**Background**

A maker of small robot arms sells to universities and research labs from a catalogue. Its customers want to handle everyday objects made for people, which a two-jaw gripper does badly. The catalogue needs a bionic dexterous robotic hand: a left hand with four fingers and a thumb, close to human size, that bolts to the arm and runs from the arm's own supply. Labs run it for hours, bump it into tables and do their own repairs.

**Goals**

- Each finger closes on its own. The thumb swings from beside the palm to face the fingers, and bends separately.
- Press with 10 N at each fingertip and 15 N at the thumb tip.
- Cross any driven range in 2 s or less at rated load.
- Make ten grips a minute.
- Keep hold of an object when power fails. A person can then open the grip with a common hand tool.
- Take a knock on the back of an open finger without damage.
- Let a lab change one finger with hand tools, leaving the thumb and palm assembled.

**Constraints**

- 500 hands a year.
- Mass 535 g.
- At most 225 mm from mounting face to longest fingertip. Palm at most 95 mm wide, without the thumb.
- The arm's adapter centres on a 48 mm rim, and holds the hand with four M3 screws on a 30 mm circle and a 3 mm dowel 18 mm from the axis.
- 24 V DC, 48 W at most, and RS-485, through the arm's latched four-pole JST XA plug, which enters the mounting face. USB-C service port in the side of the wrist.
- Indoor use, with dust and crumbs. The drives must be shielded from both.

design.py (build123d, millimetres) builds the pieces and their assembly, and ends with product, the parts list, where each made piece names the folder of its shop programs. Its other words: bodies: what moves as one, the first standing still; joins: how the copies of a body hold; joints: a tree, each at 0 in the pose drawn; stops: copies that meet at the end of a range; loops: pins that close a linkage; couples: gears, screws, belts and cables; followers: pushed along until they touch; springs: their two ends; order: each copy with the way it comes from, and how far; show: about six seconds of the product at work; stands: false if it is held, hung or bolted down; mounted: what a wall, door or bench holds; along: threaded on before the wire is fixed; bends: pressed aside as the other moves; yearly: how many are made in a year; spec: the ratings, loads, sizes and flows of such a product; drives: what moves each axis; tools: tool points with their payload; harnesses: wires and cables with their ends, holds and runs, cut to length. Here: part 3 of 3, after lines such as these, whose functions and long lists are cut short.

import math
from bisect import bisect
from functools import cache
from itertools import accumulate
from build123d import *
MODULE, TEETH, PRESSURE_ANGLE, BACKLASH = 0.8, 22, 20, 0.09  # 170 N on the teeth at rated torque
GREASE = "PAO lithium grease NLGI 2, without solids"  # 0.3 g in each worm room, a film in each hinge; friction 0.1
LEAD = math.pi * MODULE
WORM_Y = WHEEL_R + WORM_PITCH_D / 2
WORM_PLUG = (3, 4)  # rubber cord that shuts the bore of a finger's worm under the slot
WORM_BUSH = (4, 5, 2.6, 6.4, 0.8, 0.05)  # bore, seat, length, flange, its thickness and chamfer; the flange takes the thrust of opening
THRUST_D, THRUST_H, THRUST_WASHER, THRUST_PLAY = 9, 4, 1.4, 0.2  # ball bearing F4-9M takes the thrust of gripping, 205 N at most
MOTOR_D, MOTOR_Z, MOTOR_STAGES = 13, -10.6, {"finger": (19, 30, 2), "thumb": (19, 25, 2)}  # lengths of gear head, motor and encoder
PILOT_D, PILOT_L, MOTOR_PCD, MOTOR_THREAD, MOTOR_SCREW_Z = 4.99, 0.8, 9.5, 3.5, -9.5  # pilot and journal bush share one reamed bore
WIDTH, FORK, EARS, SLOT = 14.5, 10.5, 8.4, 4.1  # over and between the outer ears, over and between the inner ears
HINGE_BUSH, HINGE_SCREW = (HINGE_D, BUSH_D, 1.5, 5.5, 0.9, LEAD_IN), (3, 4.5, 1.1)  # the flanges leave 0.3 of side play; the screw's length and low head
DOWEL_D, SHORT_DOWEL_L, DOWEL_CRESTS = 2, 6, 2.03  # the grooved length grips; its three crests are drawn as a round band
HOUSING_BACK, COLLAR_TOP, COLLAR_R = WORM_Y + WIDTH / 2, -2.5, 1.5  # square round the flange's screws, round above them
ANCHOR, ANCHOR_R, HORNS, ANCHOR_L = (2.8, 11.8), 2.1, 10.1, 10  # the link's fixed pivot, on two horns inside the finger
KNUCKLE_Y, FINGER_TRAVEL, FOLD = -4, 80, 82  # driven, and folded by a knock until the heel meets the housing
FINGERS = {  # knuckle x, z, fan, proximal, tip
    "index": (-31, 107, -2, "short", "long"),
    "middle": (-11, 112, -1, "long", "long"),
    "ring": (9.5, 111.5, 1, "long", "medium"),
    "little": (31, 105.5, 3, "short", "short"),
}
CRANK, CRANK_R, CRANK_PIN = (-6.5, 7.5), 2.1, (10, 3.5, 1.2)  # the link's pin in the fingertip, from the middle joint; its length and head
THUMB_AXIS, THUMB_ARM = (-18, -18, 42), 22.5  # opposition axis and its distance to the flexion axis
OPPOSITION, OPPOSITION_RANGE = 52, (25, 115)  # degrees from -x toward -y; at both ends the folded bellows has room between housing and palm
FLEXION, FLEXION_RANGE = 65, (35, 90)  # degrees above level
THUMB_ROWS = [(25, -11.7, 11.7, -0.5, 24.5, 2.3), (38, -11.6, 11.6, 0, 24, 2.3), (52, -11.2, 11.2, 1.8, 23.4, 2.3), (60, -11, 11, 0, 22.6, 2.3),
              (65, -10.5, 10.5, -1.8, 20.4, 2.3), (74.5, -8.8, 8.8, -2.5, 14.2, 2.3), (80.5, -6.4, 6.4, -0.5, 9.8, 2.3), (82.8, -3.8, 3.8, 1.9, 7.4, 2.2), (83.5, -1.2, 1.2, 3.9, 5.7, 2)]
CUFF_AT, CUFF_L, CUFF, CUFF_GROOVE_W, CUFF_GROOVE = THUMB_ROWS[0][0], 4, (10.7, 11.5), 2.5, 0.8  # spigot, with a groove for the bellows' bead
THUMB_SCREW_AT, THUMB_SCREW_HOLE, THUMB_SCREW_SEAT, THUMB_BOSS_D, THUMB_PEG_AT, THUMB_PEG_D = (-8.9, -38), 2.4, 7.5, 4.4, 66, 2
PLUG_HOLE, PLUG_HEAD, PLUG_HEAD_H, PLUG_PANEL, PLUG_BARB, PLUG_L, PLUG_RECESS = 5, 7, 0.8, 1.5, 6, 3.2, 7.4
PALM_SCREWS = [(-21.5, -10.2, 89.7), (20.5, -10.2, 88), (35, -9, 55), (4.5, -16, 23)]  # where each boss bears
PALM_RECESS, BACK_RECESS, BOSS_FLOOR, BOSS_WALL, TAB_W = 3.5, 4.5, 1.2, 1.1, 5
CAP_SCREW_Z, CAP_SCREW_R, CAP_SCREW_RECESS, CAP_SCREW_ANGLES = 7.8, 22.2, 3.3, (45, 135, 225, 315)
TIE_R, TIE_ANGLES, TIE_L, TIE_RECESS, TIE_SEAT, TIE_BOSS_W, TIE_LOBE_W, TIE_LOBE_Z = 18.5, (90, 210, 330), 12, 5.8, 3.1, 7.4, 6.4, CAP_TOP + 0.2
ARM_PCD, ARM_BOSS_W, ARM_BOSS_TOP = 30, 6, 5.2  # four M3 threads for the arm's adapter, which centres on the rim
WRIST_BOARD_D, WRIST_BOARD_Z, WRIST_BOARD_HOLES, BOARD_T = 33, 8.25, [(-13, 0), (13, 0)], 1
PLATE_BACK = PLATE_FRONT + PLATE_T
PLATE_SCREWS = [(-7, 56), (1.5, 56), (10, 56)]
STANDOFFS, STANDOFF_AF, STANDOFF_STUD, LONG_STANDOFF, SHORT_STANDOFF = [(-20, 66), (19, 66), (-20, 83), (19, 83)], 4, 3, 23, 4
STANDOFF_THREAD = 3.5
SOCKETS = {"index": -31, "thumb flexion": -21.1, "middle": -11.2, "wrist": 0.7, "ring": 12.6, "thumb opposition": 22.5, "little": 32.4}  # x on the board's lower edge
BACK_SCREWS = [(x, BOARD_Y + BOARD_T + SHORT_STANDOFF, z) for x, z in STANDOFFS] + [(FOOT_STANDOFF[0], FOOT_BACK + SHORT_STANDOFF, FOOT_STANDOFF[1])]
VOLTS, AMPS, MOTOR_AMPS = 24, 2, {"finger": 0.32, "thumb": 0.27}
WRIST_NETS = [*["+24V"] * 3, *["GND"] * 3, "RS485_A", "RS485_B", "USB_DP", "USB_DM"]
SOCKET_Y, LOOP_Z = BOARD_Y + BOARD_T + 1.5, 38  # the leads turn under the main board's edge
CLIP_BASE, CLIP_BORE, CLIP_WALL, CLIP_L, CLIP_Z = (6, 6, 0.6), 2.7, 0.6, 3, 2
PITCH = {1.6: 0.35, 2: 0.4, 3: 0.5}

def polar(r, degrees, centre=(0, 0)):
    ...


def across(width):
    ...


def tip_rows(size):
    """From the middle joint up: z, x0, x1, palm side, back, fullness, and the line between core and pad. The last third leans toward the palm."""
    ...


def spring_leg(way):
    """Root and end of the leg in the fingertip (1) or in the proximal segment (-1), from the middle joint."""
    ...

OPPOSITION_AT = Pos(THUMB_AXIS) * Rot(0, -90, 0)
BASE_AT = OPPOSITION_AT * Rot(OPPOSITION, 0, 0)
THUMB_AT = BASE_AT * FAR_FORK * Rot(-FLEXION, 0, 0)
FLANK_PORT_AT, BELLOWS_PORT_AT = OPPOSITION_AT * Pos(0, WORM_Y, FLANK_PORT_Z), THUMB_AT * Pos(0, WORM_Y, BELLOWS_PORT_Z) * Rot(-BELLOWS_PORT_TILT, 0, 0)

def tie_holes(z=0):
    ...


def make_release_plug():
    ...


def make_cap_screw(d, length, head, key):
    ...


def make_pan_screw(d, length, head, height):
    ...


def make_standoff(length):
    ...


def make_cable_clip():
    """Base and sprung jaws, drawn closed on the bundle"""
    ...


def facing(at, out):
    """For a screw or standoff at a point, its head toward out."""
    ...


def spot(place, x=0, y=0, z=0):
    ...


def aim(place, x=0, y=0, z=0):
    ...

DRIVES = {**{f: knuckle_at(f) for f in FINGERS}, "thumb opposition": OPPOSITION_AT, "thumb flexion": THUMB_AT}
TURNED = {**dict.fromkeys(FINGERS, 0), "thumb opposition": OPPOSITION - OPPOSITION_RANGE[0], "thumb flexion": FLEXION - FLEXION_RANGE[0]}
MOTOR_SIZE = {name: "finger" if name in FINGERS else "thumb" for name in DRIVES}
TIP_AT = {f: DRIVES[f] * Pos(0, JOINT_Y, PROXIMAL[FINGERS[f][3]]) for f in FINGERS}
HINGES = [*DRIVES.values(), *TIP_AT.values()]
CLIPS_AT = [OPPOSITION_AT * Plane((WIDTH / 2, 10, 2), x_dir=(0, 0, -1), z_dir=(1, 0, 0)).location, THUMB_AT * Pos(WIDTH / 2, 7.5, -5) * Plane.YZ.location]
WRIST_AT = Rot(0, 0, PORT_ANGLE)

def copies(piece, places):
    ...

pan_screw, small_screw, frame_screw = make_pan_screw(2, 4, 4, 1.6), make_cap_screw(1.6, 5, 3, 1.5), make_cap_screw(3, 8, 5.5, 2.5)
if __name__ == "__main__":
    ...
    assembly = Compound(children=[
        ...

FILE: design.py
        *copies(frame_screw, [facing((x, PLATE_BACK, z), (0, 1, 0)) for x, z in PLATE_SCREWS]),  # Plate screw
        *copies(small_screw, [facing((x, y - BOSS_FLOOR, z), (0, -1, 0)) for x, y, z in PALM_SCREWS]),  # Palm screw
        *copies(small_screw, [WRIST_AT * facing((*polar(CAP_SCREW_R, a), CAP_SCREW_Z), polar(1, a)) for a in CAP_SCREW_ANGLES]),  # Cap screw
        *copies(make_cap_screw(3, TIE_L, 5.5, 2.5), [WRIST_AT * facing(at, (0, 0, -1)) for at in tie_holes(TIE_SEAT)]),  # Tie screw
        *copies(pan_screw, [facing((x, y + BOSS_FLOOR, z), (0, 1, 0)) for x, y, z in BACK_SCREWS]),  # Back screw
        *copies(pan_screw, [WRIST_AT * Pos(x, y, WRIST_BOARD_Z + BOARD_T) for x, y in WRIST_BOARD_HOLES]),  # Board screw
        *copies(make_standoff(LONG_STANDOFF), [facing((x, PLATE_BACK, z), (0, 1, 0)) for x, z in STANDOFFS]),  # Long standoff
        *copies(make_standoff(SHORT_STANDOFF), [facing((x, y - SHORT_STANDOFF, z), (0, 1, 0)) for x, y, z in BACK_SCREWS]),  # Short standoff
        *copies(make_cable_clip(), CLIPS_AT),  # Cable clip
        *copies(make_release_plug(), [FLANK_PORT_AT, BELLOWS_PORT_AT]),  # Release plug
        THUMB_AT * facing((THUMB_SCREW_AT[0], THUMB_SCREW_SEAT, THUMB_SCREW_AT[1]), (0, -1, 0)) * make_pan_screw(2.2, 9.5, 4.2, 1.8),  # Thumb screw-1
    ])


# ======== Product ========

def named(piece, *numbers):
    return [f"{piece}-{n}" for n in numbers]


def finger_piece(finger, kind):
    """The name of a finger's copy of a piece that comes in several lengths."""
    column = 4 if kind.startswith("tip") else 3
    size = FINGERS[finger][column]
    return f"{size.capitalize()} {kind}-{[f for f in FINGERS if FINGERS[f][column] == size].index(finger) + 1}"


def made(name, material, finish, **more):
    return {name: {"folder": name.lower().replace(" ", "_"), "material": material, "finish": finish, **more}}


def thread(male, d, start, end, x=0):
    return {"male": male, "d": d, "pitch": PITCH[d], "from": [x, 0, start], "to": [x, 0, end]}


def standoff(length):
    return {"bought": f"male-female hexagon standoff M2 x {length} + {STANDOFF_STUD}, {STANDOFF_AF} across flats, aluminium", "material": "aluminium", "finish": "aluminium",
            "grams": round(0.037 * length, 2),
            "threads": [thread(True, 2, 0, -STANDOFF_STUD), thread(False, 2, length, length - STANDOFF_THREAD)]}


def gear_motor(case, shaft, size, grams):
    unit = {"bought": MOTOR[size], "material": "steel", "finish": "steel"}
    return {case: {**unit, "grams": grams, "threads": [thread(False, 1.6, 0, -MOTOR_THREAD, x) for x in across(MOTOR_PCD)]}, shaft: {**unit, "grams": 0.4}}


def put(names, way=None, travel=25):
    step = {"put": [names] if isinstance(names, str) else names}
    return {**step, "from": way, "travel": travel} if way else step


def bushes(hinge):
    return named("Flanged bush", 2 * hinge - 1, 2 * hinge)


def pin_set(hinge):
    return [f"Hinge pin-{hinge}", *named("Hinge screw", 2 * hinge - 1, 2 * hinge)]


def bush_steps(hinge):
    return [put(name, aim(HINGES[hinge - 1], x=way), 6) for name, way in zip(bushes(hinge), (-1, 1))]


def pin_steps(hinge):
    return [put(name, aim(HINGES[hinge - 1], x=way), travel) for name, way, travel in zip(pin_set(hinge), (1, -1, 1), (16, 6, 6))]


def flange_screws(n):
    return named("Flange screw", *range(4 * n - 3, 4 * n + 1))


def motor_unit(n):
    """Case and shaft of a drive's gear motor."""
    return [f"Gear motor-{n}", f"Motor shaft-{n}"] if n <= 4 else [f"Thumb gear motor-{n - 4}", f"Thumb motor shaft-{n - 4}"]


def motor_steps(n, at):
    """The motor is screwed to its flange; bearing and worm room are packed with grease, and the flange is screwed into the housing."""
    up, down = aim(at, z=1), aim(at, z=-1)
    return [{"group": f"motor {n}", "steps": [put(f"Motor flange-{n}"), put(f"Journal bush-{n}", up, 6), put(motor_unit(n), down, 12), put(named("Motor screw", 2 * n - 1, 2 * n), up, 9),
                                              put([f"Thrust bearing-{n}", f"Thrust washer-{n}"], up, 9)]},
            put(f"@motor {n}", down, 20), put(flange_screws(n), down, 50)]


def thumb_drive_steps(n, at):
    down = aim(at, z=-1)
    return [put(f"Thumb housing-{n - 4}"), put(f"Worm bush-{n}", down, 30), put(f"Worm-{n}", down, 30), *motor_steps(n, at)]


def finger_group(n, finger):
    """The sector is swung in over the tongue, and the worm is screwed in along its teeth."""
    at, tip = DRIVES[finger], n + len(DRIVES)
    side, palm, up, down = aim(at, x=1), aim(at, y=-1), aim(at, z=1), aim(at, z=-1)
    piece = lambda kind: finger_piece(finger, kind)
    return {"group": finger, "steps": [
        put(f"Knuckle housing-{n}"), put(f"Worm bush-{n}", down, 30),
        {**put(f"Worm sector-{n}", palm, 20), "turn": {"at": spot(at), "axis": side, "angle": 90}},
        put(f"Mesh guard-{n}", up, 12), put(piece("link"), up, 10), put(f"Anchor dowel-{n}", side, 14),
        {"group": f"{finger} proximal", "steps": [put(piece("proximal")), *bush_steps(n)]},
        {"put": [f"@{finger} proximal"], "path": [aim(at, 0, -1.3, 0), aim(at, 0, 0, 4.5), aim(at, 0, -2, 2.5), aim(at, 0, 0, 22), aim(at, 0, -1.5, 10), aim(at, 0, 0, 22)]},
        *pin_steps(n), {**put(f"Worm-{n}", down, 30), "lead": LEAD, "at": spot(at, y=WORM_Y)}, *motor_steps(n, at), put(f"Worm plug-{n}", up, 6),
        {"group": f"{finger} tip", "steps": [
            put(piece("tip core")), *bush_steps(tip), put(piece("tip pad"), palm, 16),
            {"group": f"{finger} spring", "steps": [put(f"Spring arbor-{n}"), put(f"Return spring-{n}", side, 8)]}, put(f"@{finger} spring", down, 16)]},
        put(f"@{finger} tip", up), *pin_steps(tip), put(f"Tip pin-{n}", aim(at, x=-1), 14), put(piece("pad backing"), palm, 10), put(piece("proximal pad"), palm, 10)]}


def hinge(name, on, moves, at, travel=None, y=0, z=0):
    joint = {"name": name, "type": "hinge", "on": on, "moves": moves, "at": spot(at, 0, y, z), "axis": aim(at, x=1)}
    return {**joint, "range": travel} if travel else joint


def stop(joint, at, *between):
    return {"joint": joint, "at": at, "between": list(between)}


def pad_spot(finger):
    """The crown of a fingertip's pad."""
    z, _, _, y, *_ = tip_rows(FINGERS[finger][4])[3]
    return spot(TIP_AT[finger], 0, y, z)


NUMBERED = list(enumerate(FINGERS, 1))
THUMB_TIP = spot(THUMB_AT, 0, THUMB_ROWS[5][3], -THUMB_ROWS[5][0])
HOUSED_IN = {**dict.fromkeys(DRIVES, "palm"), "thumb flexion": "thumb"}
BUSHED = [*(finger_piece(f, "proximal") for f in FINGERS), "Thumb base-1", "Thumb base-1", *(finger_piece(f, "tip core") for f in FINGERS)]
HOUSINGS = [*named("Knuckle housing", 1, 2, 3, 4), *named("Thumb housing", 1, 2)]
ALLOY, GREY_METAL, GREY_PLASTIC, GREY_RUBBER = "aluminium 7075-T6", "#62666b anodised aluminium", "#5b5e60 plastic", "#5f6164 rubber"
# The head has two planetary stages, 44:1 at 81 %; it bears 0.2 N m without end, 0.3 N m briefly, and 16,000 rpm. Both motors run 14,000 rpm free.
# At rated load the 13 x 30 gives 5 mN m at 9,500 rpm and the 13 x 25 gives 4.2 mN m at 9,000 rpm. A grip takes a second, and then the worm holds it
# without current: at ten grips a minute a unit sheds 0.7 W.
MOTOR = {size: f"coreless planetary gear motor {MOTOR_D} x {sum(MOTOR_STAGES[size])}, 44:1, {VOLTS} V, 318 rpm free, {rating} at {MOTOR_AMPS[size]} A, with Hall encoder and six leads"
         for size, rating in (("finger", "216 rpm and 0.178 N m"), ("thumb", "205 rpm and 0.15 N m"))}
# x 22 x 0.38 for the greased worm on its thrust bearing; the peak is that at the bridge's current limit. The worm locks itself, so there is no brake.
RATING = {"finger": {"rated": 1.48, "peak": 1.8, "speed": 59}, "thumb": {"rated": 1.25, "peak": 1.5, "speed": 56}}
THRUST = {"bought": f"miniature thrust ball bearing F4-9M, {WORM_BUSH[0]} x {THRUST_D} x {THRUST_H}, with its two hardened, grooved raceway washers, 640 N static, packed with {GREASE}",
          "material": "bearing steel 100Cr6", "finish": "ground steel"}
DOWEL = {"material": "hardened steel, 48 HRC", "finish": "ground steel"}


def motor_nets(n):
    return [f"M{n}A", f"M{n}B", "+3V3", "GND", f"HALL{n}A", f"HALL{n}B"]


def motor_harness(name, runs, after="Main board-1", holds=None, sideways=False):
    """A motor's own six leads, crimped into a JST SH plug. They leave by a notch in the encoder's edge, along the motor or sideways."""
    n, at, size = list(DRIVES).index(name) + 1, DRIVES[name], MOTOR_SIZE[name]
    leads = zip(motor_nets(n), ("red", "black", "orange", "brown", "yellow", "green"), (MOTOR_AMPS[size], MOTOR_AMPS[size], 0.01, 0.01, 0.001, 0.001))
    y, z, out = (MOTOR_D / 2, 1, aim(at, y=1)) if sideways else (MOTOR_D / 4, 0, aim(at, z=-1))
    return {"name": f"{name.capitalize()} motor", "after": after,
            "ends": {"motor": {"on": motor_unit(n)[0], "by": "lead", "at": spot(at, 0, WORM_Y + (-y if name in FINGERS else y), MOTOR_Z - sum(MOTOR_STAGES[size]) + z),
                               "out": out, "row": aim(at, x=1), "pitch": 0.7},
                     "board": {"board": "Main board-1", "ref": f"J{n}", "after": "Main board-1", "keyed": "each plug is marked with the number of its socket"}},
            "holds": holds or {}, "runs": runs,
            "wires": [[net, f"motor.{k}", f"board.{k}", f"AWG30 {colour} flex", amps] for k, (net, colour, amps) in enumerate(leads, 1)]}


def under_socket(name):
    return [SOCKETS[name], SOCKET_Y - 6, LOOP_Z]

# Supply and signals:
#   24 V, 2 A    from the host's latched JST XA plug, through a 3 A fuse, reverse-polarity MOSFET (P-channel, 60 V, 30 milliohm, gate clamped at 12 V) and suppressor on the wrist board, by three 1 A contacts a pole to the main board;
#                the suppressor clamps at 39 V, and all parts on this rail bear 50 V or more
#   3.3 V, 0.2 A from the converter on the main board: controller, RS-485 line and the six Hall encoders
#   Motors 1-6   bridges U1-U6, sockets J1-J6, limited to 0.38 A on a finger and 0.32 A on the thumb; all six at rated load take 1.8 A, and the controller paces them to 2 A
#   RS-485       a two-way 24 V suppressor and two 10 ohm pulse resistors at the host's plug; the transceiver bears 70 V of either sign on its bus pins
#   USB          an ESD array at the receptacle
#   Encoders 1-6 two controller inputs each, in the motor's own lead; each bridge reports its current, and so the grip; every sector homes on its stop, at a quarter of the current
#   Stop         the host's stop circuit cuts the 24 V; the worms then hold the grip, until a screwdriver turns them back, the thumb's through its two ports
HARNESSES = [
    *[motor_harness(f, [["motor", length, under_socket(f), "board"]]) for f, length in zip(FINGERS, (32, 37, 37, 32))],
    motor_harness("thumb opposition", [["motor", 44, [35.5, 9, 37], [27, 16, 34], "board"]], sideways=True),
    motor_harness("thumb flexion",
                  [{"via": ["motor", 72, spot(THUMB_AT, 4.2, 15.5, -61.8), spot(THUMB_AT, 8, 13, -52), spot(THUMB_AT, 5.7, 7.7, -CUFF_AT), "thumb",
                            35, spot(THUMB_AT, 10.5, 1, 5), "base", 31, spot(OPPOSITION_AT, 11, 1, 7), "palm"], "cover": "braid"},
                   ["palm", 46, spot(OPPOSITION_AT, 8, HOUSING_BACK + 2, 1.5), under_socket("thumb flexion"), "board"]], "Cable clip-2",
                  {"thumb": {"by": "Cable clip-2", "at": spot(CLIPS_AT[1], z=CLIP_Z), "along": aim(CLIPS_AT[1], y=1)},
                   "base": {"tie": "Thumb base-1", "at": spot(BASE_AT, EARS / 2 + 1.5, 0, THUMB_ARM / 2), "along": aim(BASE_AT, z=-1), "after": "@thumb"},
                   "palm": {"by": "Cable clip-1", "at": spot(CLIPS_AT[0], z=CLIP_Z), "along": aim(CLIPS_AT[0], y=1), "after": "@thumb"}}),
    {"name": "Wrist link", "after": "Wrist board-1",
     "ends": {"wrist": {"board": "Wrist board-1", "ref": "J2"}, "main": {"board": "Main board-1", "ref": "J7", "after": "Main board-1"}},
     "runs": [{"via": ["wrist", 47, "main"], "cover": "twisted"}],
     "wires": [[net, f"wrist.{k}", f"main.{k}", f"AWG28 {colour} PTFE", round(AMPS / 3, 2) if k < 7 else 0.03]
               for k, (net, colour) in enumerate(zip(WRIST_NETS, (*["red"] * 3, *["black"] * 3, "blue", "yellow", "green", "white")), 1)]},
]

product = {
    "name": "Bionic dexterous hand, left",
    "yearly": 500,
    "pieces": {
        **made("Wrist ring", "aluminium 6061-T6", "aluminium"),
        **made("Wrist cap", "aluminium 6061-T6", "#3c3e42 anodised aluminium"),
        **made("Heel block", ALLOY, "aluminium"),
        **made("Palm plate", ALLOY, GREY_METAL),
        **made("Palm cover", "PC-ABS", GREY_PLASTIC),
        **made("Knuckle cover", "PC-ABS", GREY_PLASTIC),
        **made("Back cover", "PC-ABS", GREY_PLASTIC),
        **made("Bellows", "silicone", GREY_RUBBER),
        **made("Thumb base", ALLOY, "aluminium"),
        **made("Thumb body", ALLOY, GREY_METAL),
        **made("Thumb cover", "PC-ABS", GREY_PLASTIC),
        **made("Thumb pad", "silicone", GREY_RUBBER),
        **made("Main board", "FR4", "green plastic"),
        **made("Wrist board", "FR4", "green plastic"),
        **made("Short proximal", ALLOY, GREY_METAL),
        **made("Long proximal", ALLOY, GREY_METAL),
        **made("Short proximal pad", "silicone", GREY_RUBBER),
        **made("Long proximal pad", "silicone", GREY_RUBBER),
        **made("Short pad backing", "aluminium 5052-H32", "aluminium"),
        **made("Long pad backing", "aluminium 5052-H32", "aluminium"),
        **made("Short link", "stainless steel 303", "stainless steel"),
        **made("Long link", "stainless steel 303", "stainless steel"),
        **made("Long tip core", ALLOY, GREY_METAL),
        **made("Medium tip core", ALLOY, GREY_METAL),
        **made("Short tip core", ALLOY, GREY_METAL),
        **made("Long tip pad", "silicone", GREY_RUBBER),
        **made("Medium tip pad", "silicone", GREY_RUBBER),
        **made("Short tip pad", "silicone", GREY_RUBBER),
        **made("Return spring", "stainless spring steel 301", "stainless steel"),
        **made("Spring arbor", "acetal (POM)", "black plastic"),
        **made("Knuckle housing", ALLOY, GREY_METAL),
        **made("Thumb housing", ALLOY, "aluminium"),
        **made("Worm", "stainless steel 420", "polished steel"),
        **made("Worm sector", "phosphor bronze", "bronze"),
        **made("Worm bush", "phosphor bronze", "bronze"),
        **made("Journal bush", "phosphor bronze", "bronze"),
        **made("Mesh guard", "acetal (POM)", GREY_PLASTIC),
        **made("Motor flange", ALLOY, "aluminium"),
        **made("Hinge pin", "stainless steel 420", "stainless steel"),
        **made("Drive dowel", "aluminium 5052-H32", "aluminium"),
        **made("Flanged bush", "phosphor bronze", "bronze"),
        **gear_motor("Gear motor", "Motor shaft", "finger", 33),
        **gear_motor("Thumb gear motor", "Thumb motor shaft", "thumb", 30),
        "Thrust bearing": {**THRUST, "grams": 0.7},
        "Thrust washer": {**THRUST, "grams": 0.5},
        "Worm plug": {"bought": "O-ring cord {} mm, {} long, NBR".format(*WORM_PLUG), "material": "rubber NBR", "finish": "black rubber", "grams": 0.03},
        "Release plug": {"bought": f"snap-in blanking plug for a {PLUG_HOLE} mm hole, head {PLUG_HEAD}, panel {PLUG_PANEL}, silicone", "material": "silicone", "finish": GREY_RUBBER, "grams": 0.1},
        "Anchor dowel": {"bought": f"grooved pin {DOWEL_D} x {ANCHOR_L}, quarter-length grooves, hardened steel", "grams": 0.25, **DOWEL},
        "Tip pin": {"bought": f"grooved pin {DOWEL_D} x {CRANK_PIN[0]}, round head, grooves under the head, hardened steel", "grams": 0.3, **DOWEL},
        **dict.fromkeys(("Wrist dowel", "Mount dowel"), {"bought": f"grooved pin {DOWEL_D} x {SHORT_DOWEL_L}, quarter-length grooves, hardened steel", "grams": 0.15, **DOWEL}),
        "Hinge screw": {"bought": f"low-head socket screw M2 x {HINGE_SCREW[0]}, stainless", "material": "stainless steel", "finish": "stainless steel", "grams": 0.2,
                        "threads": [thread(True, 2, 0, -HINGE_SCREW[0])]},
        "Back screw": {"bought": "ISO7045 M2x4 with nylon patch", "finish": "stainless steel"},
        "Board screw": {"bought": "ISO7045 M2x4", "finish": "stainless steel"},
        **dict.fromkeys(("Wrist screw", "Plate screw"), {"bought": "ISO4762 M3x8"}),
        "Tie screw": {"bought": f"ISO4762 M3x{TIE_L}"},
        "Palm screw": {"bought": "ISO4762 M1.6x5 with nylon patch", "finish": "stainless steel"},
        **dict.fromkeys(("Cap screw", "Flange screw"), {"bought": "ISO4762 M1.6x5", "finish": "stainless steel"}),
        "Motor screw": {"bought": "ISO4762 M1.6x4", "finish": "stainless steel"},
        "Housing screw": {"bought": "ISO10642 M2x6", "finish": "blackened steel"},
        "Thumb screw": {"bought": "TAPPING 2.2x9.5"},
        "Cable clip": {"bought": "self-adhesive cable clip for 3 mm, 6 x 6, nylon", "material": "PA6", "finish": "black plastic", "grams": 0.1},
        "Long standoff": standoff(LONG_STANDOFF),
        "Short standoff": standoff(SHORT_STANDOFF),
    },
    "bodies": {
        "palm": ["Wrist cap-1"],
        **{f"{f} sector": [f"Worm sector-{n}"] for n, f in NUMBERED},
        **{f"{f} proximal": [*(finger_piece(f, kind) for kind in ("proximal", "pad backing", "proximal pad")), f"Return spring-{n}", f"Spring arbor-{n}", *bushes(n), *pin_set(n + 6)]
           for n, f in NUMBERED},
        **{f"{f} tip": [finger_piece(f, "tip core"), finger_piece(f, "tip pad"), f"Tip pin-{n}", *bushes(n + 6)] for n, f in NUMBERED},
        **{f"{f} link": [finger_piece(f, "link")] for f in FINGERS},
        "thumb base": ["Thumb base-1", *named("Worm sector", 5, 6), *named("Drive dowel", 1, 2), *bushes(5), *bushes(6)],
        "thumb": ["Thumb body-1", "Thumb cover-1", "Thumb pad-1", "Bellows-1", "Release plug-2", "Thumb screw-1", "Cable clip-2", "Thumb housing-2", "Thumb gear motor-2",
                  *(f"{kind}-6" for kind in ("Motor flange", "Worm bush", "Journal bush", "Thrust bearing")), *flange_screws(6), *named("Mount dowel", 3, 4),
                  *(name for kind in ("Motor screw", "Housing screw") for name in named(kind, 11, 12)), *pin_set(6)],
        **{f"{name} worm": [f"Worm-{n}", motor_unit(n)[1], f"Thrust washer-{n}", *[f"Worm plug-{n}"] * (name in FINGERS)] for n, name in enumerate(DRIVES, 1)},
    },
    # The palm and back screws go in dry, and a nylon patch holds them: the liquid would crack the covers' bosses.
    "joins": [
        *[[bush, piece, "press"] for n, piece in enumerate(BUSHED, 1) for bush in bushes(n)],
        *[[f"Worm bush-{n}", housing, "press"] for n, housing in enumerate(HOUSINGS, 1)],
        *[[f"Journal bush-{n}", f"Motor flange-{n}", "press"] for n in range(1, 7)],
        *[[f"Worm plug-{n}", f"Worm-{n}", "press"] for n, _ in NUMBERED],
        *[[f"Drive dowel-{n}", piece, "press"] for n in (1, 2) for piece in ("Thumb base-1", f"Worm sector-{n + 4}")],
        *[[f"Anchor dowel-{n}", f"Knuckle housing-{n}", "press"] for n, _ in NUMBERED],  # flush with the horn, on which the punch stops
        *[[f"Tip pin-{n}", finger_piece(f, "tip core"), "press"] for n, f in NUMBERED],
        *[[dowel, "Heel block-1", "press"] for dowel in named("Wrist dowel", 1, 2) + named("Mount dowel", 1, 2)],
        *[[dowel, "Thumb body-1", "press"] for dowel in named("Mount dowel", 3, 4)],
        # The pads are keyed, and bonded with primer and silicone adhesive
        *[[finger_piece(f, "pad backing"), finger_piece(f, kind), "glue"] for f in FINGERS for kind in ("proximal", "proximal pad")],
        *[[finger_piece(f, "tip pad"), finger_piece(f, "tip core"), "glue"] for f in FINGERS],
        ["Thumb pad-1", "Thumb body-1", "glue"],
        ["Bellows-1", "Thumb body-1", "snap"],
        ["Release plug-1", "Palm cover-1", "snap"],
        ["Release plug-2", "Bellows-1", "snap"],
        ["Cable clip-1", "Thumb housing-1", "glue"],
        ["Cable clip-2", "Thumb housing-2", "glue"],
    ],
    "joints": [
        # A sector only pushes its finger shut. A knock on the back folds the finger away from it, and the spring brings it back.
        *[hinge(f, "palm", f"{f} sector", DRIVES[f], [0, FINGER_TRAVEL]) for f in FINGERS],
        *[hinge(f"{f} fold", f"{f} sector", f"{f} proximal", DRIVES[f], [0, FOLD]) for f in FINGERS],
        *[hinge(f"{f} middle joint", f"{f} proximal", f"{f} tip", TIP_AT[f]) for f in FINGERS],
        *[hinge(f"{f} link pivot", "palm", f"{f} link", DRIVES[f], None, *ANCHOR) for f in FINGERS],
        hinge("thumb opposition", "palm", "thumb base", OPPOSITION_AT, [a - OPPOSITION for a in OPPOSITION_RANGE]),
        {**hinge("thumb flexion", "thumb base", "thumb", THUMB_AT, [a - FLEXION for a in FLEXION_RANGE]), "axis": aim(THUMB_AT, x=-1)},
        # Each rotor is the gear head's output with its worm; the motor itself turns 44 times as fast
        *[{**hinge(f"{name} rotor", HOUSED_IN[name], f"{name} worm", at, y=WORM_Y), "axis": aim(at, z=1)} for name, at in DRIVES.items()],
    ],
    "stops": [
        *[stop(name, -TURNED[name], f"Worm sector-{n}", HOUSINGS[n - 1]) for n, name in enumerate(DRIVES, 1)],
        *[stop(f"{f} fold", 0, finger_piece(f, "proximal"), f"Worm sector-{n}") for n, f in NUMBERED],
        stop("thumb opposition", OPPOSITION_RANGE[1] - OPPOSITION, "Thumb base-1", "Thumb housing-1"),
        stop("thumb flexion", FLEXION_RANGE[1] - FLEXION, "Thumb base-1", "Thumb housing-2"),
    ],
    "followers": [{"joint": f"{f} fold", "between": [finger_piece(f, "proximal"), f"Worm sector-{n}"], "toward": -1} for n, f in NUMBERED],
    "bends": [["Bellows-1", "Palm cover-1"]],  # its neck is buttoned into the palm cover, and stays there as the thumb moves
    "springs": [{"copy": f"Return spring-{n}", "from": [f"{f} proximal", spot(TIP_AT[f], *spring_leg(-1)[1])], "to": [f"{f} tip", spot(TIP_AT[f], *spring_leg(1)[1])]}
                for n, f in NUMBERED],
    "loops": [{"between": [f"{f} link", f"{f} tip"], "at": spot(TIP_AT[f], 0, *CRANK), "axis": aim(TIP_AT[f], x=1)} for f in FINGERS],
    "couples": [{"follows": f"{name} rotor", "drive": name, "ratio": -TEETH, "between": [f"Worm-{n}", f"Worm sector-{n}"]}
                for n, name in enumerate(DRIVES, 1)],
    # The longest finger's lever through its link is 133 mm at most, so 10 N at the pad ask 1.36 N m with the spring; 15 N at the thumb's pad ask 1.12 N m.
    "drives": [{"joint": name, "by": motor_unit(n), **RATING[MOTOR_SIZE[name]]} for n, name in enumerate(DRIVES, 1)],
    "tools": [*[{"on": finger_piece(f, "tip pad"), "at": pad_spot(f), "payload_kg": 1} for f in FINGERS],
              {"on": "Thumb pad-1", "at": THUMB_TIP, "payload_kg": 1.5}],
    "harnesses": HARNESSES,
    "order": [
        put("Heel block-1"), put(named("Wrist dowel", 1, 2), [0, 0, 1], 12), put(named("Mount dowel", 1, 2), [0, -1, 0], 8),
        put("Wrist ring-1", [0, 0, -1]), put(named("Wrist screw", 1, 2, 3, 4), [0, 0, -1]),
        {"group": "opposition drive", "steps": [
            *thumb_drive_steps(5, OPPOSITION_AT), put("Cable clip-1", [0, 0, 1], 8),
            {"group": "thumb base", "steps": [
                put("Thumb base-1"), *bush_steps(5), *bush_steps(6),
                put("Worm sector-5", aim(BASE_AT, z=-1), 12), put("Drive dowel-1", [0, 0, 1], 12),
                put("Worm sector-6", aim(BASE_AT, z=1), 12), put("Drive dowel-2", aim(THUMB_AT, x=1), 12)]},
            {"put": ["@thumb base"], "path": [aim(OPPOSITION_AT, 0, -1.95, 0.5), aim(OPPOSITION_AT, z=25)]}, *pin_steps(5)]},
        {"put": ["@opposition drive"], "path": [[0, 3.3, 0], [-60, 0, 0]]}, put(named("Housing screw", 9, 10), [0, -1, 0], 10),
        put("Palm plate-1", [0, 1, 0]), put(named("Plate screw", 1, 2, 3), [0, 1, 0]), put(named("Long standoff", 1, 2, 3, 4), [0, 1, 0]),
        *[step for n, f in NUMBERED for step in (finger_group(n, f), put(f"@{f}", aim(DRIVES[f], z=1), 62), put(named("Housing screw", 2 * n - 1, 2 * n), [0, -1, 0], 10))],
        {"put": ["Palm cover-1"], "path": [[0, -9, 0], [-5, -7, 0], aim(BASE_AT, z=40)]},
        {"put": ["Knuckle cover-1"], "path": [[0, 0, 6.2], [0, -30, 0]]}, put(named("Palm screw", 1, 2, 3, 4), [0, -1, 0]),
        {"group": "thumb", "steps": [
            *thumb_drive_steps(6, THUMB_AT), {"group": "thumb body", "steps": [put("Thumb body-1"), put(named("Mount dowel", 3, 4), aim(THUMB_AT, y=-1), 8)]},
            put("@thumb body", aim(THUMB_AT, y=-1)), put(named("Housing screw", 11, 12), aim(THUMB_AT, y=-1), 10),
            put("Cable clip-2", aim(THUMB_AT, x=1), 8), put("Thumb cover-1", aim(THUMB_AT, y=1)), put("Thumb screw-1", aim(THUMB_AT, y=-1)), put("Thumb pad-1", aim(THUMB_AT, y=-1))]},
        {"put": ["@thumb"], "path": [aim(THUMB_AT, y=2.2), aim(THUMB_AT, z=-25)]}, *pin_steps(6),
        {"put": ["Bellows-1"], "along": "Thumb body-1"}, put("Release plug-1", aim(FLANK_PORT_AT, z=1), 6), put("Release plug-2", aim(BELLOWS_PORT_AT, z=1), 6),
        {"group": "wrist cap", "steps": [put("Wrist cap-1"), {"put": ["Wrist board-1"], "path": [aim(WRIST_AT, y=1.2), [0, 0, 15]]}, put(named("Board screw", 1, 2), [0, 0, 1])]},
        put("@wrist cap", [0, 0, -1]), put(named("Tie screw", 1, 2, 3), [0, 0, -1]),
        *[put(f"Cap screw-{n}", aim(WRIST_AT, *polar(1, a)), 10) for n, a in enumerate(CAP_SCREW_ANGLES, 1)],
        put("Main board-1", [0, 1, 0]), put(named("Short standoff", 1, 2, 3, 4, 5), [0, 1, 0]),
        put("Back cover-1", [0, 1, 0], 40), put(named("Back screw", 1, 2, 3, 4, 5), [0, 1, 0]),
    ],
    "show": [
        {"move": {"thumb opposition": -12, "thumb flexion": -16}, "seconds": 0.5},  # open hand
        {"move": dict.fromkeys(FINGERS, 72), "seconds": 1.2},  # hook grip
        {"move": {"index": 0}, "seconds": 1.2},  # point
        {"move": {"middle": 0, "ring": 0, "little": 0, "thumb opposition": 22}, "seconds": 1.2},
        {"move": {"index": 41.5, "middle": 26, "ring": 16, "little": 8, "thumb flexion": 2}, "seconds": 0.9},  # pinch
        {"move": {"index": 10, "middle": 49, "thumb opposition": 44, "thumb flexion": 0}, "seconds": 0.7},  # thumb to middle finger
        {"move": dict.fromkeys(DRIVES, 0), "seconds": 0.9},
    ],
    "stands": False,  # at work it is bolted to an arm; unbolted it stands on a level table only
    "mounted": ["Wrist cap-1"],
    "spec": {"grams": 535, "volts": VOLTS, "watts": VOLTS * AMPS, "mates": [["Wrist cap-1", f"PCD {ARM_PCD}"]],
             "loads": [*[{"on": finger_piece(f, "tip core"), "newtons": 10, "way": [0, 1, 0], "at": pad_spot(f)} for f in FINGERS],
                       {"on": "Thumb body-1", "newtons": 15, "way": aim(THUMB_AT, y=1), "at": THUMB_TIP}]},
}
